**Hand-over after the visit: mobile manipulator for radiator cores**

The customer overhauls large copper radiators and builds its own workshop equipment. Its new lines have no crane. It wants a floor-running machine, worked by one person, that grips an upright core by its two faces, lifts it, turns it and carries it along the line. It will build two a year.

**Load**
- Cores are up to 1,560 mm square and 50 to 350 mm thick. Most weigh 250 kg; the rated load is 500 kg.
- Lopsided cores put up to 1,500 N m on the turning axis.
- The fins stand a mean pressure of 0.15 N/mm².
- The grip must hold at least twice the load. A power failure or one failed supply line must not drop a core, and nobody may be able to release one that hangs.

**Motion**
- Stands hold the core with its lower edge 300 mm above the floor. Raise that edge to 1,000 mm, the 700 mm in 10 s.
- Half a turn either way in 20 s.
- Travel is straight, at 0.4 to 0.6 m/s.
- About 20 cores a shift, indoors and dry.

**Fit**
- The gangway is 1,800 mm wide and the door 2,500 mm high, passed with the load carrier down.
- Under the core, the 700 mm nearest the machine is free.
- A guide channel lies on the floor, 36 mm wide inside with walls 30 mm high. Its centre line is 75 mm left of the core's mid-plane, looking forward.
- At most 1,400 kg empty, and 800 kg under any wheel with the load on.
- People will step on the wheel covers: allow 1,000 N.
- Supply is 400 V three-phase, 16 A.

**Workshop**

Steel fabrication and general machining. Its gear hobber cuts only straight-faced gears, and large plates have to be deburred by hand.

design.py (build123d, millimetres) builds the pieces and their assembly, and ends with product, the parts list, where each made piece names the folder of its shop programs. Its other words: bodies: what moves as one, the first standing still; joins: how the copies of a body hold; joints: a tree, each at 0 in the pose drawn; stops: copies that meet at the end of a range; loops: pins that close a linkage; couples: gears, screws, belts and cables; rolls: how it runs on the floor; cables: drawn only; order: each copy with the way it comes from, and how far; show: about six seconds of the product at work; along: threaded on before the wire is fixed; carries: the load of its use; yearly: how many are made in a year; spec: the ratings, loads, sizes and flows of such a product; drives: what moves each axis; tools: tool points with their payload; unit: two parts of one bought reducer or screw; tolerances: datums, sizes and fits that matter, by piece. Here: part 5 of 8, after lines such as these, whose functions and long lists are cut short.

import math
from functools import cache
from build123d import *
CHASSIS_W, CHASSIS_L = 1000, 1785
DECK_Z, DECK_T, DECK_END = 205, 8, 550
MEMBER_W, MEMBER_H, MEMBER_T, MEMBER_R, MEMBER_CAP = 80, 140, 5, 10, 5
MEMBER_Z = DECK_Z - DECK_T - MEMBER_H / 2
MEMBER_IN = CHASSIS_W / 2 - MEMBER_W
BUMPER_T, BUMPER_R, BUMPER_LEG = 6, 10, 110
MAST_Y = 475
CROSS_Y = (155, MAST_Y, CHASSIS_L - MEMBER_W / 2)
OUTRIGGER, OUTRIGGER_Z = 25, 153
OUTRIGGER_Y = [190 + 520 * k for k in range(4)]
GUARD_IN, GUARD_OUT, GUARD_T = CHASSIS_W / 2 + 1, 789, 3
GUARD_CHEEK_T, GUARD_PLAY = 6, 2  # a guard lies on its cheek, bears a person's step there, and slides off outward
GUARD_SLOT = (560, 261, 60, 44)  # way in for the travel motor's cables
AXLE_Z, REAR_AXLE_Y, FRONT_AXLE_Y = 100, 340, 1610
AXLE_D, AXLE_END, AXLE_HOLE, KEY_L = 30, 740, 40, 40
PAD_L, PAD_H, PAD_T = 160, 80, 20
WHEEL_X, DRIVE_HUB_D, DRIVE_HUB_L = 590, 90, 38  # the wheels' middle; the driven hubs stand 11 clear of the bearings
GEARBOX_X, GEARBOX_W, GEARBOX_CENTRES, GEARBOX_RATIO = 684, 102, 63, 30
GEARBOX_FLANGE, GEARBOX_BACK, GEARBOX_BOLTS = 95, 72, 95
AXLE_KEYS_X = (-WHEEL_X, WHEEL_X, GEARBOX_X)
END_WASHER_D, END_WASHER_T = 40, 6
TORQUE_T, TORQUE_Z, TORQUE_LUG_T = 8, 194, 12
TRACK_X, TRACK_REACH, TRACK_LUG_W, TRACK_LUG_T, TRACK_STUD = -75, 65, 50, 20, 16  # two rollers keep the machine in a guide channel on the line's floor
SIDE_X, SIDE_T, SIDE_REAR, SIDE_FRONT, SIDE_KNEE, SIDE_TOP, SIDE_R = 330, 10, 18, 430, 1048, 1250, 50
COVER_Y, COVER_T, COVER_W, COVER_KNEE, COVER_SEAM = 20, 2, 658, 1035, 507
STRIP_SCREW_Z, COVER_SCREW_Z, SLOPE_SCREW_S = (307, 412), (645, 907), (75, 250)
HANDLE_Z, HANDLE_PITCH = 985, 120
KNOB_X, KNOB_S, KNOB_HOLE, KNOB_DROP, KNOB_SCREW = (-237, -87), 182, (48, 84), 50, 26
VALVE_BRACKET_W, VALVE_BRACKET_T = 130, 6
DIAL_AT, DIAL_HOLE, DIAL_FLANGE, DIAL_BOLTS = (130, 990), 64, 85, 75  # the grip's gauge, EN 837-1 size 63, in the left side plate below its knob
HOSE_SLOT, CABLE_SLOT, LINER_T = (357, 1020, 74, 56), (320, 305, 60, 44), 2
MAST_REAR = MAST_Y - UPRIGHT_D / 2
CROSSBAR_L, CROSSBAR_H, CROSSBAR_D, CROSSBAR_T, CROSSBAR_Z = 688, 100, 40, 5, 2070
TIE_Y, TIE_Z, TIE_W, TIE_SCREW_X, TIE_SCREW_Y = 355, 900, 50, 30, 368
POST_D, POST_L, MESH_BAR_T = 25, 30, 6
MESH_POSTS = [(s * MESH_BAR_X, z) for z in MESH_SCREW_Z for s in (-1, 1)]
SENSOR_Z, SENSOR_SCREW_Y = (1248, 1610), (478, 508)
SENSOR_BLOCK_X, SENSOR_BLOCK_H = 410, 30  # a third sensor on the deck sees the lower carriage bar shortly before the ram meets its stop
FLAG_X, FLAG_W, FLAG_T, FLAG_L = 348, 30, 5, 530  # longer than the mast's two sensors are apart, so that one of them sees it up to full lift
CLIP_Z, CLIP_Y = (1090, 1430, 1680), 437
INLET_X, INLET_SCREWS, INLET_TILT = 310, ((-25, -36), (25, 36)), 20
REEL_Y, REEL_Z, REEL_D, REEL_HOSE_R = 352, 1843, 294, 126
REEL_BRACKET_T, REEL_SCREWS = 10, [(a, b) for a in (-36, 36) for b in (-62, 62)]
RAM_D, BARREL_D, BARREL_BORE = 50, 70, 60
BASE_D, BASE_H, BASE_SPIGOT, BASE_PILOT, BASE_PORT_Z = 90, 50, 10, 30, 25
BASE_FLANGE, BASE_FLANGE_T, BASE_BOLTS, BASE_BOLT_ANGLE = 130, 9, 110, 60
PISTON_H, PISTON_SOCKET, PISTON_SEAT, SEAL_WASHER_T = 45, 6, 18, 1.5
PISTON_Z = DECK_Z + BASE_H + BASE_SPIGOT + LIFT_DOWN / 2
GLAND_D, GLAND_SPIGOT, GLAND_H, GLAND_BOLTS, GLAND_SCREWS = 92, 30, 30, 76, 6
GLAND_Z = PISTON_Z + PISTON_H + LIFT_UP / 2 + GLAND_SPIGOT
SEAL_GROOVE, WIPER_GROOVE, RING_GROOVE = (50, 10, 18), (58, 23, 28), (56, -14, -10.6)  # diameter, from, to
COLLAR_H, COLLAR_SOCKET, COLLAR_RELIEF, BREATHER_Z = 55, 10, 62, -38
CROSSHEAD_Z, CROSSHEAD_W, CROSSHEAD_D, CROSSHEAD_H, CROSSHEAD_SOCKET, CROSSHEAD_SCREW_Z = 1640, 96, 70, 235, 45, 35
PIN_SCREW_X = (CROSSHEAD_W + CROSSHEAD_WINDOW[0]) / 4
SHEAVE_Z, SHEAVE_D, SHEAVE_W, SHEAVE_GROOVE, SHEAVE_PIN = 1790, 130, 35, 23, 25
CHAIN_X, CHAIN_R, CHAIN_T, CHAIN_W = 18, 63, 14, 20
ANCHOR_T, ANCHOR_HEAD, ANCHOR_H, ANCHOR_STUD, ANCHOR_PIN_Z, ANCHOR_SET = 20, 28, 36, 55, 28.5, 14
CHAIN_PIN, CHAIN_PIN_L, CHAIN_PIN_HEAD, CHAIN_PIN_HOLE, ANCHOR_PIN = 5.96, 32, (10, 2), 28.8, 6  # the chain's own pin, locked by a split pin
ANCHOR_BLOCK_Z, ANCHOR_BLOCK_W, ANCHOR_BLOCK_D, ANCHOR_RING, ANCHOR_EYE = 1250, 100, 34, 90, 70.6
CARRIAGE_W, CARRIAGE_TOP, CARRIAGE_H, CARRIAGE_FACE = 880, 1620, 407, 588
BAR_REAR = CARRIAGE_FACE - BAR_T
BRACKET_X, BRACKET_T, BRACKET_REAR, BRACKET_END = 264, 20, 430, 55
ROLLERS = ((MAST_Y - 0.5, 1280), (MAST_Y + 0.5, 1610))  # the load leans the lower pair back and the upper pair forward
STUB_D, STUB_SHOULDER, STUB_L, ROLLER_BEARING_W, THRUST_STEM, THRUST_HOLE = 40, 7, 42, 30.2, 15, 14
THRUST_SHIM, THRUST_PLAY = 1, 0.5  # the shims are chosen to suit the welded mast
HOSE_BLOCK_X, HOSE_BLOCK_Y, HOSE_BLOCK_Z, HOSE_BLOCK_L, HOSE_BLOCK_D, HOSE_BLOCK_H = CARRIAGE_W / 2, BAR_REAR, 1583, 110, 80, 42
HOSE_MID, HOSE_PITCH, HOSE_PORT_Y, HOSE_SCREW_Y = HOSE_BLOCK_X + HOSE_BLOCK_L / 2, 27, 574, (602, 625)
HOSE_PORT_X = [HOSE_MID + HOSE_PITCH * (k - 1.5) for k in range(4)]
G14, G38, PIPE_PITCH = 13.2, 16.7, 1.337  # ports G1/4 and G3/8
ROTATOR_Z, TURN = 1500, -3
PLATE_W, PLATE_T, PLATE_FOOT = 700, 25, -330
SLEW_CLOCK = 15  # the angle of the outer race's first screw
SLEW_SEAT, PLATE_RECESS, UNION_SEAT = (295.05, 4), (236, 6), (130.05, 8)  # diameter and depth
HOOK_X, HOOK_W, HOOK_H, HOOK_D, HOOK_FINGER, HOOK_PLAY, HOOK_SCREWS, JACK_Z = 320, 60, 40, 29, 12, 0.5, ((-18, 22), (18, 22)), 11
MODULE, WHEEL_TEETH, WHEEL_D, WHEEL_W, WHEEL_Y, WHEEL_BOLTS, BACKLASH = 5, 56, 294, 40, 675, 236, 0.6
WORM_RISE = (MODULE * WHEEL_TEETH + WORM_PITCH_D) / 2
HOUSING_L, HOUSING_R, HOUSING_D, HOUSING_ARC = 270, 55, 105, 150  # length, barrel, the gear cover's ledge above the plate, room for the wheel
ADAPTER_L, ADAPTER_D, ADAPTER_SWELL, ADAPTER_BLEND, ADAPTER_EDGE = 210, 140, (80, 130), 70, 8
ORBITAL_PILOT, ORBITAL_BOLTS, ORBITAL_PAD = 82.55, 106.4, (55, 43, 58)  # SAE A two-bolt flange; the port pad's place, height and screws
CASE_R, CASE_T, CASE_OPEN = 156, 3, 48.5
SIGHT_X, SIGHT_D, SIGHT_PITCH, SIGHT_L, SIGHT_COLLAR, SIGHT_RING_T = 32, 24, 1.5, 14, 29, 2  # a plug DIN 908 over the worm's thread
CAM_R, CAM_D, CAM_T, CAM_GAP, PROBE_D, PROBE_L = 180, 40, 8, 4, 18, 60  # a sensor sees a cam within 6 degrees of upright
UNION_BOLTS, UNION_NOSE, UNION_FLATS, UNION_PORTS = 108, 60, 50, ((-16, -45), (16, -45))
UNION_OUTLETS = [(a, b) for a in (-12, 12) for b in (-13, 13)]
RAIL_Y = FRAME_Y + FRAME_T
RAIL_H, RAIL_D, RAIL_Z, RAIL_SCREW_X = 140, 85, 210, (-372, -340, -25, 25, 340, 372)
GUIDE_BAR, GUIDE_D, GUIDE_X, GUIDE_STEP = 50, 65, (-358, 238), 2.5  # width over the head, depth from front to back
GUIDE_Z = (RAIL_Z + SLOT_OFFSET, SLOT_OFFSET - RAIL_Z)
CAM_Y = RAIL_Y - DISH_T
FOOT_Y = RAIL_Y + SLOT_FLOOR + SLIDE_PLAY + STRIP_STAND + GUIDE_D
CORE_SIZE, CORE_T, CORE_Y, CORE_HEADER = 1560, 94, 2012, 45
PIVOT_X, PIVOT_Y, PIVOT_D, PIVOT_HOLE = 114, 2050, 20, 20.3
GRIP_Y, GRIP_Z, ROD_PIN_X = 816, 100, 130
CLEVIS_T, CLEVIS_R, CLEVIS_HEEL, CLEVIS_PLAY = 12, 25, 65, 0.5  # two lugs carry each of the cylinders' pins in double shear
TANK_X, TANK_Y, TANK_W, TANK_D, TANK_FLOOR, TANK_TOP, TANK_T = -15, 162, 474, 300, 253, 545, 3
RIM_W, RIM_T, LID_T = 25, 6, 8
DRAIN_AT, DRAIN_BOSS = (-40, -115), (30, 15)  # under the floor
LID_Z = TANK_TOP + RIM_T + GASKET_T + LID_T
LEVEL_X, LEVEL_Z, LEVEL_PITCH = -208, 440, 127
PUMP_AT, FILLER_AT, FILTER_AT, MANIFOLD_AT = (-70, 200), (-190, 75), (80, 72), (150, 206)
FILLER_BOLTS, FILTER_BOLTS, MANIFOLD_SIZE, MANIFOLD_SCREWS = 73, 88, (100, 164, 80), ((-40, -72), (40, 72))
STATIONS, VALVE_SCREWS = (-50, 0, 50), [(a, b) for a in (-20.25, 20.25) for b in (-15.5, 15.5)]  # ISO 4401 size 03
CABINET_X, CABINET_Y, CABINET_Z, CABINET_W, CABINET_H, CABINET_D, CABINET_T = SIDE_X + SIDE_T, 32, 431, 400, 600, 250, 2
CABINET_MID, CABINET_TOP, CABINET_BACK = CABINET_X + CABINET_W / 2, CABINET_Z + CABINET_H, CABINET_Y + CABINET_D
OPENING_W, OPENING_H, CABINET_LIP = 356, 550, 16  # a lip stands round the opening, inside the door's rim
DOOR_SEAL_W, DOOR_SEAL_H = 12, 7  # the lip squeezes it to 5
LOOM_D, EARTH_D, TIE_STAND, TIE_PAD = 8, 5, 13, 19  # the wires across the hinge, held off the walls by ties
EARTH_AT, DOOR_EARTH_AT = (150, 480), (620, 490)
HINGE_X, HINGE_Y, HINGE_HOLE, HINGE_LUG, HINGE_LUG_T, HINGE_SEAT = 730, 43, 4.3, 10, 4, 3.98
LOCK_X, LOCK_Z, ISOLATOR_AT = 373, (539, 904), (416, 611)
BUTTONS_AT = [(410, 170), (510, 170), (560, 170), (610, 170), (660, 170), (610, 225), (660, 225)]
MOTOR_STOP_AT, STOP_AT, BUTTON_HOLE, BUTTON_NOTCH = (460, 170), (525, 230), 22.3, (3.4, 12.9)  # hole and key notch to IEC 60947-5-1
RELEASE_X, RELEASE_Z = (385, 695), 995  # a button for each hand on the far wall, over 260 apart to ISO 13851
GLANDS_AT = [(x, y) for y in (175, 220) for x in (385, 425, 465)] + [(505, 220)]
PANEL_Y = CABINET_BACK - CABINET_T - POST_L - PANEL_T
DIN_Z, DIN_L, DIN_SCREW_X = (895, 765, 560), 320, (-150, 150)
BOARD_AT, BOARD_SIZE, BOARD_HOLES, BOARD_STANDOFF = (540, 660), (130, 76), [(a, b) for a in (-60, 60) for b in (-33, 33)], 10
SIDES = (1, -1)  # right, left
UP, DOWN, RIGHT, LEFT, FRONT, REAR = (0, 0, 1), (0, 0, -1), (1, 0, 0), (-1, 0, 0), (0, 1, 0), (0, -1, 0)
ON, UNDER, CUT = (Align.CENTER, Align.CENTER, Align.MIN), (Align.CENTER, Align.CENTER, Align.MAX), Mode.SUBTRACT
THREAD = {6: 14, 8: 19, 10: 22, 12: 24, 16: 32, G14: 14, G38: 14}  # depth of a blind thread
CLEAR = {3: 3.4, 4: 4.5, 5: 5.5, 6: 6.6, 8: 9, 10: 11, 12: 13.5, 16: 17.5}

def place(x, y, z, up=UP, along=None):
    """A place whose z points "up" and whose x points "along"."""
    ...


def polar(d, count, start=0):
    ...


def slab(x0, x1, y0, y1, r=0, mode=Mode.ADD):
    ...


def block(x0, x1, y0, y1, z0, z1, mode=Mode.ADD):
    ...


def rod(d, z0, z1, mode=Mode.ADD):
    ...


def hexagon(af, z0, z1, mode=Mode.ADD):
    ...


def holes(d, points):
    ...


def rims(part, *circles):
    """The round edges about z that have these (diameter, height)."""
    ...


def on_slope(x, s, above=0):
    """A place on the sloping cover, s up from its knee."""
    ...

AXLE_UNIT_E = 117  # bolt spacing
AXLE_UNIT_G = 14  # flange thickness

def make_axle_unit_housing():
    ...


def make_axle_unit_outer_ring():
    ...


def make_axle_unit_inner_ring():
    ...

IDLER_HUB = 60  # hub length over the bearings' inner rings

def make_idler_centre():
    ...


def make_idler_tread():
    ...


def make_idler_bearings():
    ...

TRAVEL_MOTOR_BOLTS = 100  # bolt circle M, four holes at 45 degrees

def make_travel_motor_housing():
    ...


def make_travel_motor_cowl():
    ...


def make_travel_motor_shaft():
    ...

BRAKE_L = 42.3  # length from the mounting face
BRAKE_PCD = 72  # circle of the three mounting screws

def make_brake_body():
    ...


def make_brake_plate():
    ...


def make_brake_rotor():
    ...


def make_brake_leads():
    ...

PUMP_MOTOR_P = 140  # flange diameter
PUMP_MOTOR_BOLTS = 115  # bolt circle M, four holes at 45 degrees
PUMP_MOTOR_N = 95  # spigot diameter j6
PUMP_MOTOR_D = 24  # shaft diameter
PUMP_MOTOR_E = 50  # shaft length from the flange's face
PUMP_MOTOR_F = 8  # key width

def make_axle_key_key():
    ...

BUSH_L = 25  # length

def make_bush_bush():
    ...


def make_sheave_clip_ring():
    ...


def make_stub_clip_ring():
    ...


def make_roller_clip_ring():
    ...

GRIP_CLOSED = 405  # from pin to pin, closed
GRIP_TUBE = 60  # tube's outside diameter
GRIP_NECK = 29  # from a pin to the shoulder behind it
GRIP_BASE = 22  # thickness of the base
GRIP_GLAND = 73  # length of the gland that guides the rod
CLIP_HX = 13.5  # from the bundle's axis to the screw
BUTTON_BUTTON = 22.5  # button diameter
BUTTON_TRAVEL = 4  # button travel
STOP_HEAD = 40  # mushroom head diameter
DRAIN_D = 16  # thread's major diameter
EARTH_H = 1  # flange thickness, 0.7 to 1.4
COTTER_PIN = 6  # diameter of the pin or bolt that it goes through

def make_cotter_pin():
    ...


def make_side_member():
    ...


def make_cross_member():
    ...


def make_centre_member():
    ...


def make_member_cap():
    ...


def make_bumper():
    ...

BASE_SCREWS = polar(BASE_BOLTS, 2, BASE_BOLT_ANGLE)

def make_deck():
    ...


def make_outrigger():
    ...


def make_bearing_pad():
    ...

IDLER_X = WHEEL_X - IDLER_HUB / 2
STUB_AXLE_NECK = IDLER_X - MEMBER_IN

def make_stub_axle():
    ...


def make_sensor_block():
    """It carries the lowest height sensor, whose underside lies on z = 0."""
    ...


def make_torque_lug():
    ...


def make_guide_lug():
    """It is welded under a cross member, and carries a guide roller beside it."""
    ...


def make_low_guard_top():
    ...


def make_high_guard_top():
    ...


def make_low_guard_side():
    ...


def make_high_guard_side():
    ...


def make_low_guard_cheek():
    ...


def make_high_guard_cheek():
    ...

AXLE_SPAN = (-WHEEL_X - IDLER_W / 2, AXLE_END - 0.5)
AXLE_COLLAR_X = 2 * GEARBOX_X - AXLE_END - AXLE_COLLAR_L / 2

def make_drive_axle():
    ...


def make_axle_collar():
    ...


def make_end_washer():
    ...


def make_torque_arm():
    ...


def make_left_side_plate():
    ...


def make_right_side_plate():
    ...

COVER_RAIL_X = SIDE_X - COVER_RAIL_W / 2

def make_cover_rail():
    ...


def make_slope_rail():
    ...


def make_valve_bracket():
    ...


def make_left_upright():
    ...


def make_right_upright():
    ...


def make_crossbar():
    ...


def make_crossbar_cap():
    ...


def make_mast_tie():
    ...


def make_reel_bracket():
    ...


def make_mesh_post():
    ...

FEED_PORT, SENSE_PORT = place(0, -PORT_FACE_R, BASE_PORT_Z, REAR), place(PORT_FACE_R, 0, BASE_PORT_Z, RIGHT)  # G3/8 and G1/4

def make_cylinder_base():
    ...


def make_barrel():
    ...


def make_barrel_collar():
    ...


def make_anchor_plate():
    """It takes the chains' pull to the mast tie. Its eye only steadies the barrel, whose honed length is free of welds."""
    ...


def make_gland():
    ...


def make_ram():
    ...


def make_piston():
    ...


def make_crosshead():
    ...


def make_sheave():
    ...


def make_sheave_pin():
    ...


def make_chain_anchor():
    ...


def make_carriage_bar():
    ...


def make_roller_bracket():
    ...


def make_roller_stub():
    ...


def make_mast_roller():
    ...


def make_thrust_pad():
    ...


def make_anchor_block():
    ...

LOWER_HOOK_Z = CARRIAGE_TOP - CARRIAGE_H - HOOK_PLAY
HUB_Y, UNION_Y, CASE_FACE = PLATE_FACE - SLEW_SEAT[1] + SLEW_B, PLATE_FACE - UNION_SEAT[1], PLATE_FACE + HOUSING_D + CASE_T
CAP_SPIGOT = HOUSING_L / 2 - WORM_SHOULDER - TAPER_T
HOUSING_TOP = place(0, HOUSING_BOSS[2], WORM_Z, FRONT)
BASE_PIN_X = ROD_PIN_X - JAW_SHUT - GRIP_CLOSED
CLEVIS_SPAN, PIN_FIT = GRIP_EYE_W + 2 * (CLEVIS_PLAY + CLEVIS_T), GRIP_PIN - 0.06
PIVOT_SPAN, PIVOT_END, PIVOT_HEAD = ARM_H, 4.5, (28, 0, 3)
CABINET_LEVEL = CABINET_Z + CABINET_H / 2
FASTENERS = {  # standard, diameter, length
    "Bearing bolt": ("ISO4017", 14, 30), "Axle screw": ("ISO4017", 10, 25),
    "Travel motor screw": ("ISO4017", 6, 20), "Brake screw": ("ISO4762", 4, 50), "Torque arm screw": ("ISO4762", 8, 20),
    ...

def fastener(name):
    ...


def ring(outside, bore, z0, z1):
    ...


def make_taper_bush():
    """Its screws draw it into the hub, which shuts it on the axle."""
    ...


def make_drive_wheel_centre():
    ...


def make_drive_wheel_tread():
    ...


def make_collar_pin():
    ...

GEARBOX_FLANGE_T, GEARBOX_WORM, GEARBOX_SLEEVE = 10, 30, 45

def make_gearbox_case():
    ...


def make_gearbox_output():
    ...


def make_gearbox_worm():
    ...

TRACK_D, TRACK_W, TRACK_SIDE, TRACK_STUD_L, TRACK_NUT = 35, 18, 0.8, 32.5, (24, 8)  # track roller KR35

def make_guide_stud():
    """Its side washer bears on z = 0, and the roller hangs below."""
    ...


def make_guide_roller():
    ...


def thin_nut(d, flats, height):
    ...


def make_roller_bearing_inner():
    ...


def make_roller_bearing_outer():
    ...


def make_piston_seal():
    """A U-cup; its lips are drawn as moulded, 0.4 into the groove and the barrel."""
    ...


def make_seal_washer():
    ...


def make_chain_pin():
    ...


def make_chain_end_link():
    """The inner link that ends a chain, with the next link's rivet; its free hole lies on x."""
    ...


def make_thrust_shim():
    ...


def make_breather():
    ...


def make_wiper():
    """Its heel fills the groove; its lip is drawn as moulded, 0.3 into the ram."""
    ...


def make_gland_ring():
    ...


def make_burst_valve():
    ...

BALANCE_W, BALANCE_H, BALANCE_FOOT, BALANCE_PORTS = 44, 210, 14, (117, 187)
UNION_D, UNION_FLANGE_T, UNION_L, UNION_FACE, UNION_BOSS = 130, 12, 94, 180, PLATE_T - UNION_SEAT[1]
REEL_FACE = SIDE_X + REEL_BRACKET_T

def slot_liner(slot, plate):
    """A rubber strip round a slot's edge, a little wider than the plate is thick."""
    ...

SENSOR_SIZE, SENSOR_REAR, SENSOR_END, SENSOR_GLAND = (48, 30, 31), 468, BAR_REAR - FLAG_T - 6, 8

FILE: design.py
def make_sensor_gland():
    with BuildPart() as gland:
        with Locations(place(SENSOR_REAR, 0, FLAG_X - SIDE_X, LEFT)):
            hexagon(17, 0, SENSOR_GLAND / 2)
            rod(15, 0, SENSOR_GLAND)
    return gland.part


INLET_SIZE, INLET_EARS = (70, 94, 55), 8
INLET_AXIS = Pos(-11, 24, 52) * Rot(-90 + INLET_TILT, 0, 0)
INLET_MOUTH, PLUG_L, PLUG_NUT = 30, 108, 32


def make_inlet_box():
    w, h, d = INLET_SIZE
    with BuildPart() as box:
        with BuildSketch():
            RectangleRounded(w, h, 6)
        extrude(amount=d)
        fillet(box.edges().group_by(Axis.Z)[-1], 3)
        with Locations(*INLET_SCREWS):
            rod(CLEAR[5], 0, d, CUT)
            rod(10, INLET_EARS, d, CUT)
        with Locations(INLET_AXIS):
            rod(56, -12, INLET_MOUTH)
            rod(50, 5, INLET_MOUTH, CUT)
        with Locations(place(0, -h / 2, d / 2, REAR)):  # its gland
            hexagon(24, 0, 8)
            rod(22, 8, 26)
    return box.part


def make_connector():
    with BuildPart() as connector:
        rod(50, 5, INLET_MOUTH)
        rod(62, INLET_MOUTH, INLET_MOUTH + 14)
        with Locations((0, 0, INLET_MOUTH + 14)):
            Cone(28, 19, PLUG_L - INLET_MOUTH - 14, align=ON)
        with Locations(place(0, -38, INLET_MOUTH + 8, REAR)):  # the sprung lid stands open and hooks on the inlet
            block(-10, 10, 0, 8, -10, 0)
            with Locations((0, -20)):
                rod(58, 0, 6)
    return connector.part


def make_connector_nut():
    with BuildPart() as nut:
        with Locations((0, 0, PLUG_L)):
            Cone(18, 13, PLUG_NUT, align=ON)
    return nut.part


def make_handle():
    with BuildPart() as handle:
        with BuildSketch(Plane.XZ) as side:
            slab(-HANDLE_PITCH / 2 - 10, HANDLE_PITCH / 2 + 10, 0, 40)
            fillet(side.vertices().group_by(Axis.Y)[-1], 18)
            slab(12 - HANDLE_PITCH / 2, HANDLE_PITCH / 2 - 12, -30, 28, 10, CUT)
        extrude(amount=11, both=True)
        with Locations(*polar(HANDLE_PITCH, 2)):
            rod(6, 0, 12, CUT)
    return handle.part


# ---------------------------------------------------------------- bought units of the power pack

KNOB_BODY, KNOB_PORT = (64, 50, 30), (12, 37, 15)


def make_knob_valve():
    with BuildPart() as valve:
        Box(*KNOB_BODY, align=ON)
        with Locations(*[(s * KNOB_SCREW, 10) for s in (-1, 1)]):
            rod(CLEAR[5], 0, KNOB_BODY[2], CUT)
        with Locations(*[place(s * KNOB_PORT[0], 0, KNOB_PORT[2], FRONT) for s in (-1, 1)]):
            rod(17, 0, KNOB_PORT[1])
        hexagon(22, KNOB_BODY[2], KNOB_BODY[2] + 8)
        rod(10, KNOB_BODY[2], KNOB_DROP)
        rod(30, KNOB_DROP - 6, KNOB_DROP + 12)
        with Locations(*polar(33, 10)):
            rod(6, KNOB_DROP - 6, KNOB_DROP + 12, CUT)
    return valve.part


GAUGE_PORT = place(KNOB_PORT[0], -KNOB_BODY[1] / 2, KNOB_PORT[2], REAR)


def make_pressure_valve():
    with BuildPart() as valve:
        add(make_knob_valve())
        with Locations(GAUGE_PORT):  # on the outlet's side
            rod(G14, -14, 0, CUT)
    return valve.part


TRANSMITTER_L, TEE_L, TEE_BRANCH = 60, 35, (26, 0, 14)


def make_transmitter():
    with BuildPart() as transmitter:
        rod(G14, -11, 0)
        hexagon(19, 0, 12)
        rod(22, 12, TRANSMITTER_L)
    return transmitter.part


def make_gauge_tee():
    """The gauge's hose leaves along +x."""
    with BuildPart() as tee:
        rod(G14, -11, 0)
        hexagon(19, 0, TEE_L)
        with Locations(place(*TEE_BRANCH, LEFT)):
            rod(10, 0, TEE_BRANCH[0])
        rod(G14, TEE_L - THREAD[G14], TEE_L, CUT)
        rod(4, -11, TEE_L, CUT)
    return tee.part


DIAL_D, DIAL_BACK, DIAL_FRONT, DIAL_FLANGE_T, DIAL_STEM = 62, 22, 7, 2, 43


def make_grip_gauge():
    """Its flange lies on z = 0."""
    with BuildPart() as gauge:
        rod(DIAL_D, -DIAL_BACK, DIAL_FRONT)
        fillet(gauge.edges().filter_by(GeomType.CIRCLE), 1)
        rod(DIAL_FLANGE, 0, DIAL_FLANGE_T)
        rod(DIAL_D - 5, DIAL_FLANGE_T, DIAL_FRONT, CUT)
        hexagon(14, -DIAL_BACK - 8, -DIAL_BACK)
        rod(G14, -DIAL_STEM, -DIAL_BACK)
        with Locations(*polar(DIAL_BOLTS, 3, 90)):
            rod(3.6, 0, DIAL_FLANGE_T, CUT)
        with BuildSketch(Plane.XY.offset(DIAL_FLANGE_T)):
            with PolarLocations(23, 17, -45, 270, endpoint=True):  # a tick for each 10 bar
                Rectangle(5, 0.8)
            Polygon((-1.5, -8), (1.5, -8), (0.3, 19), (-0.3, 19), align=None)  # the pointer
            Circle(3)
        extrude(amount=1)
    return gauge.part


def make_level_gauge():
    with BuildPart() as gauge:
        with BuildSketch():
            SlotOverall(LEVEL_PITCH + 34, 34, rotation=90)
        extrude(amount=18)
        with BuildSketch(Plane.XY.offset(18)):
            SlotOverall(LEVEL_PITCH - 24, 14, rotation=90)
        extrude(amount=-3, mode=CUT)
        with Locations(*polar(LEVEL_PITCH, 2, 90)):
            rod(10, -12, 0)
            hexagon(17, 18, 23)
    return gauge.part


BELL_FLANGE_T, BELL_L, BELL_SPIGOT, PUMP_OUTLET = 12, 95, 4, (50, 135)


def make_pump_body():
    with BuildPart() as pump:
        rod(PUMP_MOTOR_P, 0, BELL_FLANGE_T)
        rod(94, 0, BELL_L)
        rod(PUMP_MOTOR_N, -BELL_SPIGOT, 0)
        chamfer(rims(pump, (PUMP_MOTOR_N, -BELL_SPIGOT)), 0.5)
        rod(80, -BELL_SPIGOT, BELL_L - 10, CUT)
        with Locations(*polar(PUMP_MOTOR_BOLTS, 4, 45)):
            rod(CLEAR[8], 0, BELL_FLANGE_T, CUT)
        with BuildSketch(Plane.XY.offset(BELL_L)):
            RectangleRounded(70, 72, 12)
        extrude(amount=80)
        rod(12.1, 0, BELL_L + 60, CUT)
        rod(30.1, BELL_L + 34.9, BELL_L + 45.1, CUT)
        rod(22, BELL_L + 80, BELL_L + 115)  # suction pipe and strainer
        rod(64, BELL_L + 115, BELL_L + 180)
        with Locations(place(0, 0, PUMP_OUTLET[1], RIGHT)):
            rod(19, 20, PUMP_OUTLET[0])
    return pump.part


def make_pump_coupling():
    with BuildPart() as coupling:
        rod(55, 6, BELL_L - 10.1)
        rod(12, 6, BELL_L + 59.9)
        rod(30, BELL_L + 35, BELL_L + 45)  # the driving gear
        rod(PUMP_MOTOR_D, 0, PUMP_MOTOR_E - LID_T + 1, CUT)
        block(-PUMP_MOTOR_F / 2, PUMP_MOTOR_F / 2, 0, PUMP_MOTOR_D / 2 + 3.3, 0, PUMP_MOTOR_E - LID_T + 1, CUT)
    return coupling.part


FILLER_T = 3


def make_drain_ring():
    return ring(20, DRAIN_D + 0.2, 0, SEAL_WASHER_T)


def make_filler_neck():
    with BuildPart() as neck:
        rod(84, 0, FILLER_T)
        rod(48, -80, 30)
        rod(42, -78, 30, CUT)
        with Locations(*polar(FILLER_BOLTS, 3, 90)):
            rod(CLEAR[5], 0, FILLER_T, CUT)
    return neck.part


def make_filler_cap():
    with BuildPart() as cap:
        rod(78, 16, 56)
        fillet(rims(cap, (78, 56)), 12)
        rod(48, 16, 30, CUT)
    return cap.part


FILTER_EAR_T, FILTER_PORT = 10, (48, 26)


def make_return_filter():
    with BuildPart() as unit:
        with BuildSketch():
            Circle(36)
            with Locations(Rot(0, 0, 135)):
                SlotCenterToCenter(FILTER_BOLTS, 22)
            holes(CLEAR[8], polar(FILTER_BOLTS, 2, 135))
        extrude(amount=FILTER_EAR_T)
        rod(70, 0, 58)
        hexagon(30, 58, 68)
        rod(60, -150, 0)
        with Locations(place(0, 0, FILTER_PORT[1], RIGHT)):
            rod(22, 0, FILTER_PORT[0])
        with Locations(place(0, 0, 42, REAR)):  # clogging gauge
            rod(12, 0, 45)
            rod(42, 38, 58)
            rod(36, 56, 58, CUT)
    return unit.part


MANIFOLD_PORT_L, MANIFOLD_PORT_Z, RELIEF_Z = 20, (22, 56), 45


def make_manifold():
    w, d, h = MANIFOLD_SIZE
    with BuildPart() as manifold:
        Box(w, d, h, align=ON)
        rod(19, -25, 0)  # pressure inlet, through the lid
        with Locations(*MANIFOLD_SCREWS):
            rod(CLEAR[8], 0, h, CUT)
        with Locations(*[(a, y + b) for y in STATIONS for a, b in VALVE_SCREWS]):
            rod(5, h - 10, h, CUT)
        with Locations(*[place(w / 2, y, z, RIGHT) for y in STATIONS for z in MANIFOLD_PORT_Z], place(25, -d / 2, FILTER_PORT[1], REAR)):
            hexagon(19, 0, MANIFOLD_PORT_L)
        with Locations(place(25, d / 2, RELIEF_Z, FRONT), place(-w / 2, STATIONS[1], h / 2, LEFT)):  # the pump's and the lift's relief valves
            hexagon(24, 0, 14)
            rod(14, 14, 36)
        with Locations(*[place(-w / 2, y, h / 2, LEFT) for y in STATIONS[::2]]):  # the grip's flow control and the lowering valve
            hexagon(22, 0, 16)
        with Locations(place(-w / 4, d / 2, RELIEF_Z, FRONT)):  # a check valve keeps the raised load from driving the pump backward
            hexagon(22, 0, 8)
    return manifold.part


VALVE_H, COIL_X, COIL_PLUG = 48, 62, 78


def make_solenoid_valve():
    with BuildPart() as valve:
        Box(66, 46, VALVE_H, align=ON)
        with Locations(*VALVE_SCREWS):
            rod(CLEAR[5], 0, VALVE_H, CUT)
        with Locations(place(0, 0, 27, RIGHT), place(0, 0, 27, LEFT)):
            rod(40, 33, 85)
            rod(26, 85, 95)
        for x in (-COIL_X, COIL_X):
            block(x - 14, x + 14, -14, 14, 40, COIL_PLUG)
    return valve.part


# ---------------------------------------------------------------- switchgear

ISOLATOR_PLATE, ISOLATOR_DEPTH = (66, 8), 70


def make_isolator_plate():
    with BuildPart() as plate:
        with BuildSketch():
            RectangleRounded(ISOLATOR_PLATE[0], ISOLATOR_PLATE[0], 5)
        extrude(amount=ISOLATOR_PLATE[1])
        rod(22, -14, 0)
        rod(8, -14, ISOLATOR_PLATE[1], CUT)
    return plate.part


def make_isolator_knob():
    with BuildPart() as knob:
        with Locations((0, 0, ISOLATOR_PLATE[1])):
            Cone(28, 26, 16, align=ON)
            block(-26, 26, -6, 6, 0, 32)
        rod(8, -14, ISOLATOR_PLATE[1])
    return knob.part


def make_isolator_switch():
    with BuildPart() as switch:
        rod(34, -16, -CABINET_T)
        block(-24, 24, -27, 27, -ISOLATOR_DEPTH, -16)
        rod(22, -15, 0, CUT)
    return switch.part


def make_door_seal():
    w, h = OPENING_W - 2.6, OPENING_H - 2.6
    with BuildPart() as seal:
        with BuildSketch():
            RectangleRounded(w + 2 * DOOR_SEAL_W, h + 2 * DOOR_SEAL_W, DOOR_SEAL_W)
            RectangleRounded(w, h, 1, mode=CUT)
        extrude(amount=-DOOR_SEAL_H)
    return seal.part


def make_wire_tie(d):
    """The pad lies on z = 0, and the wire runs along x."""
    with BuildPart() as tie:
        block(-TIE_PAD / 2, TIE_PAD / 2, -TIE_PAD / 2, TIE_PAD / 2, 0, 2)
        block(-3, 3, -3, 3, 2, TIE_STAND - d / 2)
        with BuildSketch(Plane.YZ):
            with Locations((0, TIE_STAND)):
                Circle(d / 2 + 1.2)
                Circle(d / 2, mode=CUT)
        extrude(amount=1.8, both=True)
    return tie.part


def make_motor_stop_head():
    with BuildPart() as head:
        rod(BUTTON_BUTTON, 1.2 + BUTTON_TRAVEL, 18)
        rod(STOP_HEAD - 4, 16, 32)
        fillet(rims(head, (STOP_HEAD - 4, 32)), 7)
    return head.part


DIN_W, DIN_H = 35, 7.5  # EN 60715 top-hat rail
SWITCHGEAR = {  # rail, x of its middle, width, height, depth
    "Main breaker": (0, 420, 54, 85, 70, 360, "circuit breaker 3-pole 400 V C10 A"),
    "First contactor": (0, 475, 45, 78, 86, 320, "contactor 3-pole 400 V 9 A, coil 24 V DC, mirror contact"),
    "Second contactor": (0, 525, 45, 78, 86, 320, "contactor 3-pole 400 V 9 A, coil 24 V DC, mirror contact"),
    "Safety relay": (0, 565, 22.5, 100, 110, 190, "two-channel safety relay 24 V DC, 3 NO 6 A"),
    "Power supply": (0, 605, 40, 125, 113, 600, "rail power supply 400 V in, 24 V 5 A out, fused"),
    "Motor breaker": (1, 420, 45, 90, 78, 260, "motor protection breaker 400 V, 4 to 6.3 A"),
    "Pump contactor": (1, 475, 45, 78, 86, 320, "contactor 3-pole 400 V 9 A, coil 24 V DC, mirror contact"),
    "Interlock relays": (1, 544, 80, 80, 75, 400, "block of five relays, coils 24 V DC, 4 changeover contacts 6 A each"),
    "Two-hand relay": (1, 600, 22.5, 100, 110, 190, "two-hand control relay 24 V DC, ISO 13851 type IIIC, 2 NO 6 A"),
    "Inverter": (1, 662, 72, 142, 128, 900, "frequency inverter 400 V 0.55 kW 1.9 A with brake relay"),
    "Terminal block": (2, 492, 220, 52, 42, 420, "terminal block, 42 ways of 2.5 mm2 on a rail, with earth terminals"),
    "Safety controller": (2, 645, 45, 96, 115, 290, "programmable safety controller 24 V DC 5 W, PL d, four 4-20 mA and twelve digital inputs, six outputs 0.5 A, retentive memory"),
}


def make_din_rail():
    with BuildPart() as rail:
        block(-DIN_L / 2, DIN_L / 2, -13.5, 13.5, 0, DIN_H)
        block(-DIN_L / 2, DIN_L / 2, -DIN_W / 2, DIN_W / 2, DIN_H - 1, DIN_H)
        block(-DIN_L, DIN_L, -12.5, 12.5, 1, DIN_H, CUT)
        with Locations(*[(x, 0) for x in DIN_SCREW_X]):
            rod(CLEAR[4], 0, 1, CUT)
    return rail.part


def rail_device(name):
    """It clips over the rail's flanges; its terminals face up and down."""
    w, h, d = SWITCHGEAR[name][2:5]
    with BuildPart() as device:
        block(-w / 2, w / 2, -h / 2, h / 2, -4, 0.7 * d)
        block(-w / 2, w / 2, -h / 4, h / 4, 0, d)
        block(-w, w, -DIN_W / 2, DIN_W / 2, -1, 0, CUT)
        block(-w, w, 0.5 - DIN_W / 2, DIN_W / 2 - 0.5, -4, 0, CUT)
    return device.part


# ---------------------------------------------------------------- the work


def make_core_matrix():
    with BuildPart() as matrix:
        with BuildSketch():
            Rectangle(CORE_T, CORE_SIZE)
            with GridLocations(CORE_T, 40, 2, 38):  # the gaps between the tubes
                Rectangle(6, 5, mode=CUT)
        extrude(amount=CORE_SIZE / 2 - CORE_HEADER, both=True)
        Box(CORE_T - 14, CORE_SIZE - 8, CORE_SIZE - 2 * CORE_HEADER - 8, mode=CUT)  # mostly air
    return matrix.part


def make_core_header():
    with BuildPart() as header:
        Box(CORE_T + 8, CORE_SIZE, CORE_HEADER)
    return header.part


# ---------------------------------------------------------------- places

GEARBOX = place(GEARBOX_X, REAR_AXLE_Y, AXLE_Z, RIGHT)
TRAVEL_MOTOR = place(GEARBOX_X, REAR_AXLE_Y + GEARBOX_FLANGE, AXLE_Z + GEARBOX_CENTRES, REAR)
BRAKE = place(GEARBOX_X, REAR_AXLE_Y - GEARBOX_BACK, AXLE_Z + GEARBOX_CENTRES, REAR)
TORQUE_X = GEARBOX_X + GEARBOX_W / 2
AXLE_UNITS = [place(s * (CHASSIS_W / 2 + PAD_T), REAR_AXLE_Y, AXLE_Z, (s, 0, 0)) for s in SIDES]
DRIVE_WHEELS, IDLERS = ([place(s * x, y, AXLE_Z, (s, 0, 0)) for s in SIDES] for x, y in ((WHEEL_X, REAR_AXLE_Y), (IDLER_X, FRONT_AXLE_Y)))
AXLE_ENDS = [place(AXLE_END, REAR_AXLE_Y, AXLE_Z, RIGHT), place(AXLE_SPAN[0], REAR_AXLE_Y, AXLE_Z, LEFT), *[p * Pos(0, 0, IDLER_HUB) for p in IDLERS]]
TRACKS = [place(TRACK_X, y + s * TRACK_REACH, MEMBER_Z - MEMBER_H / 2 - TRACK_LUG_T, UP, (s, 0, 0)) for s, y in zip(SIDES, CROSS_Y[::2])]

GLAND = Pos(0, MAST_Y, GLAND_Z)
SHEAVES = [place(s * CHAIN_X, MAST_Y, SHEAVE_Z, RIGHT) for s in SIDES]
ANCHORS = [Pos(s * CHAIN_X, MAST_Y + way * CHAIN_R, z + ANCHOR_T) for way, z in ((-1, TIE_Z), (1, ANCHOR_BLOCK_Z)) for s in SIDES]
CHAIN_PINS = [p * place(-s * ANCHOR_HEAD / 2, 0, ANCHOR_SET + ANCHOR_PIN_Z, (s, 0, 0), (0, s, 0)) for p, s in zip(ANCHORS, 2 * SIDES)]
BURST_VALVE, LIFT_SENSE = (Pos(0, MAST_Y, DECK_Z) * port for port in (FEED_PORT, SENSE_PORT))
STUBS = [place(s * BRACKET_X, y, z, (s, 0, 0)) for s in SIDES for y, z in ROLLERS]
RACES = [p * Pos(0, 0, STUB_SHOULDER) for p in STUBS]
LOWER_HOOKS = [place(s * HOOK_X, CARRIAGE_FACE, LOWER_HOOK_Z, REAR, LEFT) for s in SIDES]
HOSE_ENDS = [Pos(x, HOSE_PORT_Y, HOSE_BLOCK_Z + HOSE_BLOCK_H / 2) for x in HOSE_PORT_X]

PLATE = place(0, CARRIAGE_FACE, ROTATOR_Z, FRONT, LEFT)
SLEW = PLATE * Pos(0, 0, PLATE_T - SLEW_SEAT[1]) * Rot(0, 0, SLEW_CLOCK)
UNION = PLATE * Pos(0, 0, UNION_BOSS)
HOUSING = PLATE * Pos(0, WORM_RISE, PLATE_T)
SIGHT = HOUSING * HOUSING_TOP * Pos(SIGHT_X, 0)
CASE = PLATE * Pos(0, 0, PLATE_T)
WORM_AXIS = place(0, WHEEL_Y, ROTATOR_Z + WORM_RISE, RIGHT)
WORM = WORM_AXIS * Rot(0, 0, -90 - WHEEL_TEETH * TURN)
WORM_ENDS = [place(s * HOUSING_L / 2, WHEEL_Y, ROTATOR_Z + WORM_RISE, (s, 0, 0)) for s in SIDES]
TAPERS = [p * place(0, 0, -CAP_SPIGOT, DOWN) for p in WORM_ENDS]
PROBE = place(CAM_R, CAM_Y - CAM_T - CAM_GAP, ROTATOR_Z, FRONT)
PROBE_NUTS = [place(CAM_R, CASE_FACE - CASE_T, ROTATOR_Z, REAR), place(CAM_R, CASE_FACE, ROTATOR_Z, FRONT)]
ORBITAL_X = HOUSING_L / 2 + ADAPTER_L
BALANCE = Pos(ORBITAL_X + ORBITAL_PAD[0], WHEEL_Y, ROTATOR_Z + WORM_RISE + ORBITAL_PAD[1])

CLAMP = Pos(0, 0, ROTATOR_Z) * Rot(0, TURN, 0)
HUB = CLAMP * place(0, HUB_Y, 0, FRONT, LEFT)
UNION_ROTOR = CLAMP * place(0, UNION_Y, 0, FRONT, LEFT)
JAWS = [CLAMP, CLAMP * Rot(0, 180, 0)]  # the left jaw is the right one turned over
RAILS = [p * place(0, RAIL_Y, RAIL_Z, FRONT) for p in JAWS]
GUIDES = [p * place(0, FOOT_Y - GUIDE_D, z, FRONT) for p in JAWS for z in GUIDE_Z]
GRIPS = [p * place(BASE_PIN_X, GRIP_Y, GRIP_Z, DOWN) for p in JAWS]
BASE_EYES = [p * place(BASE_PIN_X, GRIP_Y, GRIP_Z, DOWN, LEFT) for p in JAWS]
ROD_EYES = [p * place(ROD_PIN_X, GRIP_Y, GRIP_Z, DOWN) for p in JAWS]
CLEVIS_LUGS = [Pos(0, 0, z) for z in (-CLEVIS_SPAN / 2, CLEVIS_SPAN / 2 - CLEVIS_T)]
CLEVIS_PIN = Pos(0, 0, CLEVIS_SPAN / 2)
GRIP_PORTS = [Pos(x, 0, GRIP_TUBE / 2 + 10) for x in (GRIP_NECK + GRIP_BASE + 4, GRIP_CLOSED - GRIP_NECK - 12 - GRIP_GLAND)]
PIVOTS = [p * Pos(PIVOT_X, PIVOT_Y, PIVOT_SPAN / 2) for p in JAWS]
INLETS = [place(x, CARRIAGE_FACE, ROTATOR_Z + z, REAR, DOWN) for x, z in UNION_PORTS]
BALANCE_ELBOWS = [BALANCE * place(BALANCE_W / 2, 0, z, RIGHT, DOWN) * Rot(0, 0, a) for z, a in zip(BALANCE_PORTS, (0, 35))]
OUTLETS = [UNION_ROTOR * place(a, b, UNION_FACE, UP, (a, 0, 0)) for a, b in UNION_OUTLETS]
GRIP_ELBOWS = [p * port for p in GRIPS for port in GRIP_PORTS]

TANK, MANIFOLD = Pos(TANK_X, TANK_Y, 0), Pos(*MANIFOLD_AT, LID_Z)
DRAIN = TANK * place(*DRAIN_AT, TANK_FLOOR, DOWN)
PUMP_MOTOR, PUMP = place(*PUMP_AT, LID_Z, DOWN, REAR), place(*PUMP_AT, LID_Z - LID_T, DOWN)
VALVES = [MANIFOLD * Pos(0, y, MANIFOLD_SIZE[2]) for y in STATIONS]  # grip, rotate, lift
KNOBS = [on_slope(x, KNOB_S, -KNOB_DROP) for x in KNOB_X]
TEE = KNOBS[0] * GAUGE_PORT
GRIP_SENSE, DIAL = TEE * Pos(0, 0, TEE_L), place(-SIDE_X - SIDE_T, *DIAL_AT, LEFT, REAR)
COVER_SCREWS = [place(s * COVER_RAIL_X, COVER_Y, z, REAR) for z in STRIP_SCREW_Z + COVER_SCREW_Z for s in SIDES]
COVER_SCREWS += [on_slope(side * COVER_RAIL_X, s) for s in SLOPE_SCREW_S for side in SIDES]
REEL = place(REEL_FACE, REEL_Y, REEL_Z, RIGHT)
INLET = place(INLET_X, MAST_REAR - CROSSBAR_D, CROSSBAR_Z, REAR)
CLIPS = [place(SIDE_X, CLIP_Y + CLIP_HX, z, RIGHT, REAR) for z in CLIP_Z]
MESH_Y = MAST_REAR - POST_L
SENSORS = [*[place(SIDE_X, 0, z, RIGHT) for z in SENSOR_Z], place(SENSOR_BLOCK_X, FLAG_T, DECK_Z + SENSOR_BLOCK_H, UP, FRONT)]

DOOR = place(CABINET_MID, CABINET_Y, CABINET_LEVEL, REAR)
LOCKS = [place(LOCK_X, CABINET_Y, z, REAR, LEFT) for z in LOCK_Z]
ISOLATOR = place(ISOLATOR_AT[0], CABINET_Y, ISOLATOR_AT[1], REAR)
DOOR_STUD = place(DOOR_EARTH_AT[0], CABINET_Y + CABINET_T, DOOR_EARTH_AT[1], FRONT, UP)
EARTH_LUGS = [place(CABINET_X + CABINET_T, *EARTH_AT, RIGHT, UP), DOOR_STUD * Pos(0, 0, EARTH_H)]
DOOR_INSIDE, CABINET_WALL = CABINET_Y + CABINET_T, CABINET_X + CABINET_W - CABINET_T
LOOM_TIES = [place(650, DOOR_INSIDE, 550, FRONT), place(630, DOOR_INSIDE, 670, FRONT), place(CABINET_WALL, 140, 900, LEFT, UP), place(630, 85, CABINET_TOP - CABINET_T, DOWN)]
EARTH_TIES = [place(698, DOOR_INSIDE, 585, FRONT, UP), place(CABINET_WALL, 110, 820, LEFT, UP)]
GRIP_BUTTON, *BUTTONS = [Pos(x, y, CABINET_TOP) for x, y in BUTTONS_AT]
MOTOR_STOP, STOP = Pos(*MOTOR_STOP_AT, CABINET_TOP), Pos(*STOP_AT, CABINET_TOP)
RELEASES = [place(x, CABINET_BACK, RELEASE_Z, FRONT) for x in RELEASE_X]
CORDS = [place(x, y, CABINET_Z, DOWN) for x, y in GLANDS_AT]

LUG_Z_DOOR = (CABINET_TOP - 1 - CABINET_T - HINGE_LUG_T, CABINET_Z + 1.5 + CABINET_T)
BOARD = place(BOARD_AT[0], PANEL_Y - BOARD_STANDOFF, BOARD_AT[1], REAR)
ON_RAIL = {name: place(x, PANEL_Y - DIN_H, DIN_Z[row], REAR) for name, (row, x, *_) in SWITCHGEAR.items()}

if __name__ == "__main__":
    assembly = Compound(children=[
        *[place(s * (MEMBER_IN + MEMBER_W / 2), BUMPER_LEG, MEMBER_Z, FRONT) * make_side_member() for s in SIDES],  # Side member
        *[place(MEMBER_IN, y, MEMBER_Z, LEFT) * make_cross_member() for y in CROSS_Y],  # Cross member
        place(0, MAST_Y + MEMBER_W / 2, MEMBER_Z, FRONT) * make_centre_member(),  # Centre member-1
        *[place(s * (MEMBER_IN + MEMBER_W / 2), CHASSIS_L, MEMBER_Z, FRONT) * make_member_cap() for s in SIDES],  # Member cap
        Pos(0, 0, MEMBER_Z - MEMBER_H / 2) * make_bumper(),  # Bumper-1
        Pos(0, 0, DECK_Z - DECK_T) * make_deck(),  # Deck-1
        *[place(s * CHASSIS_W / 2, y, OUTRIGGER_Z, (s, 0, 0)) * make_outrigger() for s in SIDES for y in OUTRIGGER_Y],  # Outrigger
        *[p * Pos(0, 0, -PAD_T) * make_bearing_pad() for p in AXLE_UNITS],  # Bearing pad
        *[p * Pos(0, 0, -STUB_AXLE_NECK) * make_stub_axle() for p in IDLERS],  # Stub axle
        place(TORQUE_X - TORQUE_LUG_T, OUTRIGGER_Y[0], TORQUE_Z, RIGHT) * make_torque_lug(),  # Torque lug-1
        *[p * make_guide_lug() for p in TRACKS],  # Guide lug
        place(CHASSIS_W / 2, 0, 0, RIGHT) * make_high_guard_cheek(),  # High guard cheek-1
        place(-CHASSIS_W / 2 - GUARD_CHEEK_T, 0, 0, RIGHT) * make_low_guard_cheek(),  # Low guard cheek-1
        place(SIDE_X, 0, 0, RIGHT) * make_right_side_plate(),  # Right side plate-1
        place(-SIDE_X - SIDE_T, 0, 0, RIGHT) * make_left_side_plate(),  # Left side plate-1
        place(SIDE_X, MAST_Y, DECK_Z, UP, FRONT) * make_right_upright(),  # Right upright-1
        place(-SIDE_X, MAST_Y, DECK_Z, UP, REAR) * make_left_upright(),  # Left upright-1
        place(-CROSSBAR_L / 2, MAST_REAR - CROSSBAR_D / 2, CROSSBAR_Z, RIGHT) * make_crossbar(),  # Crossbar-1
        *[place(s * CROSSBAR_L / 2, MAST_REAR - CROSSBAR_D / 2, CROSSBAR_Z, (s, 0, 0)) * make_crossbar_cap() for s in SIDES],  # Crossbar cap
        Pos(0, TIE_Y, TIE_Z) * make_mast_tie(),  # Mast tie-1
        REEL * Pos(0, 0, -REEL_BRACKET_T) * make_reel_bracket(),  # Reel bracket-1
        *[place(x, MAST_REAR, z, REAR) * make_mesh_post() for x, z in MESH_POSTS],  # Mesh post
        *[place(s * COVER_RAIL_X, COVER_Y + COVER_T, 0, REAR) * make_cover_rail() for s in SIDES],  # Cover rail
        *[on_slope(s * COVER_RAIL_X, 0, -COVER_T) * make_slope_rail() for s in SIDES],  # Slope rail
        on_slope(0, KNOB_S, -KNOB_DROP - VALVE_BRACKET_T) * make_valve_bracket(),  # Valve bracket-1
        SENSORS[2] * make_sensor_block(),  # Sensor block-1
        place(SIDE_X, *HOSE_SLOT[:2], RIGHT) * slot_liner(HOSE_SLOT, SIDE_T),  # Hose slot liner-1
        place(SIDE_X, *CABLE_SLOT[:2], RIGHT) * slot_liner(CABLE_SLOT, SIDE_T),  # Cable slot liner-1
        place(CHASSIS_W / 2, *GUARD_SLOT[:2], RIGHT) * slot_liner(GUARD_SLOT, GUARD_CHEEK_T),  # Guard slot liner-1

        *[p * make_axle_unit_housing() for p in AXLE_UNITS],  # Axle bearing housing
        *[p * make_axle_unit_outer_ring() for p in AXLE_UNITS],  # Axle bearing outer ring
        *[p * make_axle_unit_inner_ring() for p in AXLE_UNITS],  # Axle bearing inner ring
        *[p * Pos(*q, AXLE_UNIT_G) * fastener("Bearing bolt") for p in AXLE_UNITS for q in polar(AXLE_UNIT_E, 2)],  # Bearing bolt
        place(0, REAR_AXLE_Y, AXLE_Z, RIGHT) * make_drive_axle(),  # Drive axle-1
        *[place(x, REAR_AXLE_Y + AXLE_D / 2 - 4, AXLE_Z, FRONT) * make_axle_key_key() for x in AXLE_KEYS_X],  # Axle key
        *[p * make_drive_wheel_centre() for p in DRIVE_WHEELS],  # Drive wheel centre
        *[p * make_drive_wheel_tread() for p in DRIVE_WHEELS],  # Drive wheel tread
        *[p * make_taper_bush() for p in DRIVE_WHEELS],  # Taper bush
        place(AXLE_COLLAR_X, REAR_AXLE_Y, AXLE_Z, RIGHT) * make_axle_collar(),  # Axle collar-1
        Pos(AXLE_COLLAR_X, REAR_AXLE_Y, AXLE_Z) * make_collar_pin(),  # Collar pin-1
        *[p * make_idler_centre() for p in IDLERS],  # Front wheel centre
        *[p * make_idler_tread() for p in IDLERS],  # Front wheel tread
        *[p * make_idler_bearings() for p in IDLERS],  # Front wheel bearings
        *[p * make_end_washer() for p in AXLE_ENDS],  # End washer
        *[p * Pos(0, 0, END_WASHER_T) * fastener("Axle screw") for p in AXLE_ENDS],  # Axle screw
        *[p * make_guide_stud() for p in TRACKS],  # Guide stud
        *[p * make_guide_roller() for p in TRACKS],  # Guide roller
        *[p * Pos(0, 0, TRACK_LUG_T) * thin_nut(TRACK_STUD, *TRACK_NUT) for p in TRACKS],  # Guide nut
        GEARBOX * make_gearbox_case(),  # Gearbox case-1
        GEARBOX * make_gearbox_output(),  # Gearbox output-1
        GEARBOX * make_gearbox_worm(),  # Gearbox worm-1
        TRAVEL_MOTOR * make_travel_motor_housing(),  # Travel motor housing-1
        TRAVEL_MOTOR * make_travel_motor_cowl(),  # Travel motor cowl-1
        TRAVEL_MOTOR * make_travel_motor_shaft(),  # Travel motor shaft-1
        *[TRAVEL_MOTOR * Pos(*p, GEARBOX_FLANGE_T) * fastener("Travel motor screw") for p in polar(TRAVEL_MOTOR_BOLTS, 4, 45)],  # Travel motor screw
        BRAKE * make_brake_body(),  # Brake body-1
        BRAKE * make_brake_plate(),  # Brake plate-1
        BRAKE * make_brake_rotor(),  # Brake rotor-1
        BRAKE * make_brake_leads(),  # Brake leads-1
        *[BRAKE * Pos(*p, BRAKE_L) * fastener("Brake screw") for p in polar(BRAKE_PCD, 3, 90)],  # Brake screw
        GEARBOX * Pos(0, 0, GEARBOX_W / 2) * make_torque_arm(),  # Torque arm-1
        *[GEARBOX * Pos(*p, GEARBOX_W / 2 + TORQUE_T) * fastener("Torque arm screw") for p in polar(GEARBOX_BOLTS, 4, 45)],  # Torque arm screw
        place(TORQUE_X + TORQUE_T, OUTRIGGER_Y[0], TORQUE_Z, RIGHT) * fastener("Torque lug screw"),  # Torque lug screw-1
        place(GUARD_IN, 0, 0, RIGHT) * make_high_guard_top(),  # High guard top-1
        place(GUARD_OUT - GUARD_T, 0, 0, RIGHT) * make_high_guard_side(),  # High guard side-1
        place(GUARD_T - GUARD_OUT, 0, 0, RIGHT) * make_low_guard_top(),  # Low guard top-1
        place(-GUARD_OUT, 0, 0, RIGHT) * make_low_guard_side(),  # Low guard side-1
        *[place(s * GUARD_OUT, y, OUTRIGGER_Z, (s, 0, 0)) * fastener("Guard screw") for s in SIDES for y in OUTRIGGER_Y],  # Guard screw

        Pos(0, MAST_Y, DECK_Z) * make_cylinder_base(),  # Cylinder base-1
        *[Pos(x, MAST_Y + y, DECK_Z + BASE_FLANGE_T) * fastener("Base screw") for x, y in BASE_SCREWS],  # Base screw
        Pos(0, MAST_Y, DECK_Z + BASE_H) * make_barrel(),  # Barrel-1
        GLAND * make_barrel_collar(),  # Barrel collar-1
        Pos(0, MAST_Y, TIE_Z) * make_anchor_plate(),  # Anchor plate-1
        *[Pos(s * TIE_SCREW_X, TIE_SCREW_Y, TIE_Z + ANCHOR_T) * fastener("Tie screw") for s in SIDES],  # Tie screw
        BURST_VALVE * make_burst_valve(),  # Hose-burst valve-1
        LIFT_SENSE * make_transmitter(),  # Lift pressure sensor-1
        GLAND * make_gland(),  # Gland-1
        GLAND * place(0, -GLAND_D / 2, BREATHER_Z, REAR) * make_breather(),  # Breather-1
        GLAND * Pos(0, 0, WIPER_GROOVE[1]) * make_wiper(),  # Wiper-1
        GLAND * Pos(0, 0, sum(RING_GROOVE[1:]) / 2) * make_gland_ring(),  # Gland O-ring-1
        *[GLAND * Pos(*p, GLAND_H) * fastener("Gland screw") for p in polar(GLAND_BOLTS, GLAND_SCREWS)],  # Gland screw
        Pos(0, MAST_Y, PISTON_Z + PISTON_H - PISTON_SOCKET) * make_ram(),  # Ram-1
        Pos(0, MAST_Y, PISTON_Z) * make_piston(),  # Piston-1
        place(0, MAST_Y, PISTON_Z + SEAL_GROOVE[2], DOWN) * make_piston_seal(),  # Piston seal-1
        place(0, MAST_Y, PISTON_Z + PISTON_SEAT, DOWN) * make_seal_washer(),  # Sealing washer-1
        place(0, MAST_Y, PISTON_Z + PISTON_SEAT - SEAL_WASHER_T, DOWN) * fastener("Piston screw"),  # Piston screw-1
        Pos(0, MAST_Y, CROSSHEAD_Z) * make_crosshead(),  # Crosshead-1
        place(0, MAST_Y - RAM_D / 2 - FASTENERS["Crosshead screw"][2], CROSSHEAD_Z + CROSSHEAD_SCREW_Z, REAR) * fastener("Crosshead screw"),  # Crosshead screw-1
        place(0, MAST_Y, SHEAVE_Z, RIGHT) * make_sheave_pin(),  # Sheave pin-1
        place(PIN_SCREW_X, MAST_Y - SHEAVE_PIN / 2 + 0.02 - FASTENERS["Pin screw"][2], SHEAVE_Z, REAR) * fastener("Pin screw"),  # Pin screw-1
        *[place(s * (CROSSHEAD_W / 2 + 0.25), MAST_Y, SHEAVE_Z, (s, 0, 0)) * make_sheave_clip_ring() for s in SIDES],  # Sheave circlip
        *[p * make_sheave() for p in SHEAVES],  # Sheave
        *[p * Pos(0, 0, -BUSH_L / 2) * make_bush_bush() for p in SHEAVES],  # Sheave bush
        *[p * Pos(0, 0, ANCHOR_SET) * make_chain_anchor() for p in ANCHORS],  # Chain anchor
        *[p * Pos(0, 0, ANCHOR_SET + ANCHOR_PIN_Z) * make_chain_end_link() for p in ANCHORS],  # Chain end link
        *[p * make_chain_pin() for p in CHAIN_PINS],  # Chain pin
        *[p * place(0, COTTER_PIN / 2, CHAIN_PIN_HOLE, FRONT) * make_cotter_pin() for p in CHAIN_PINS],  # Split pin
        *[p * fastener("Anchor locknut") for p in ANCHORS],  # Anchor locknut
        *[p * place(0, 0, -ANCHOR_T, DOWN) * fastener("Anchor nut") for p in ANCHORS],  # Anchor nut

        *[place(0, CARRIAGE_FACE, z, REAR, way) * make_carriage_bar() for z, way in ((CARRIAGE_TOP, RIGHT), (CARRIAGE_TOP - CARRIAGE_H, LEFT))],  # Carriage bar
        *[place(x, 0, 0, RIGHT) * make_roller_bracket() for x in (BRACKET_X - BRACKET_T, -BRACKET_X)],  # Roller bracket
        *[p * make_roller_stub() for p in STUBS],  # Roller stub
        *[p * make_mast_roller() for p in RACES],  # Mast roller
        *[p * make_roller_bearing_inner() for p in RACES],  # Roller bearing inner ring
        *[p * make_roller_bearing_outer() for p in RACES],  # Roller bearing outer ring
        *[p * Pos(0, 0, ROLLER_BEARING_W) * make_roller_clip_ring() for p in RACES],  # Roller circlip
        *[p * Pos(0, 0, ROLLER_BEARING_W) * make_stub_clip_ring() for p in RACES],  # Stub circlip
        *[p * Pos(0, 0, STUB_L) * make_thrust_shim() for p in STUBS],  # Thrust shim
        *[p * Pos(0, 0, STUB_L + THRUST_SHIM) * make_thrust_pad() for p in STUBS],  # Thrust pad
        Pos(0, BAR_REAR, ANCHOR_BLOCK_Z) * make_anchor_block(),  # Anchor block-1
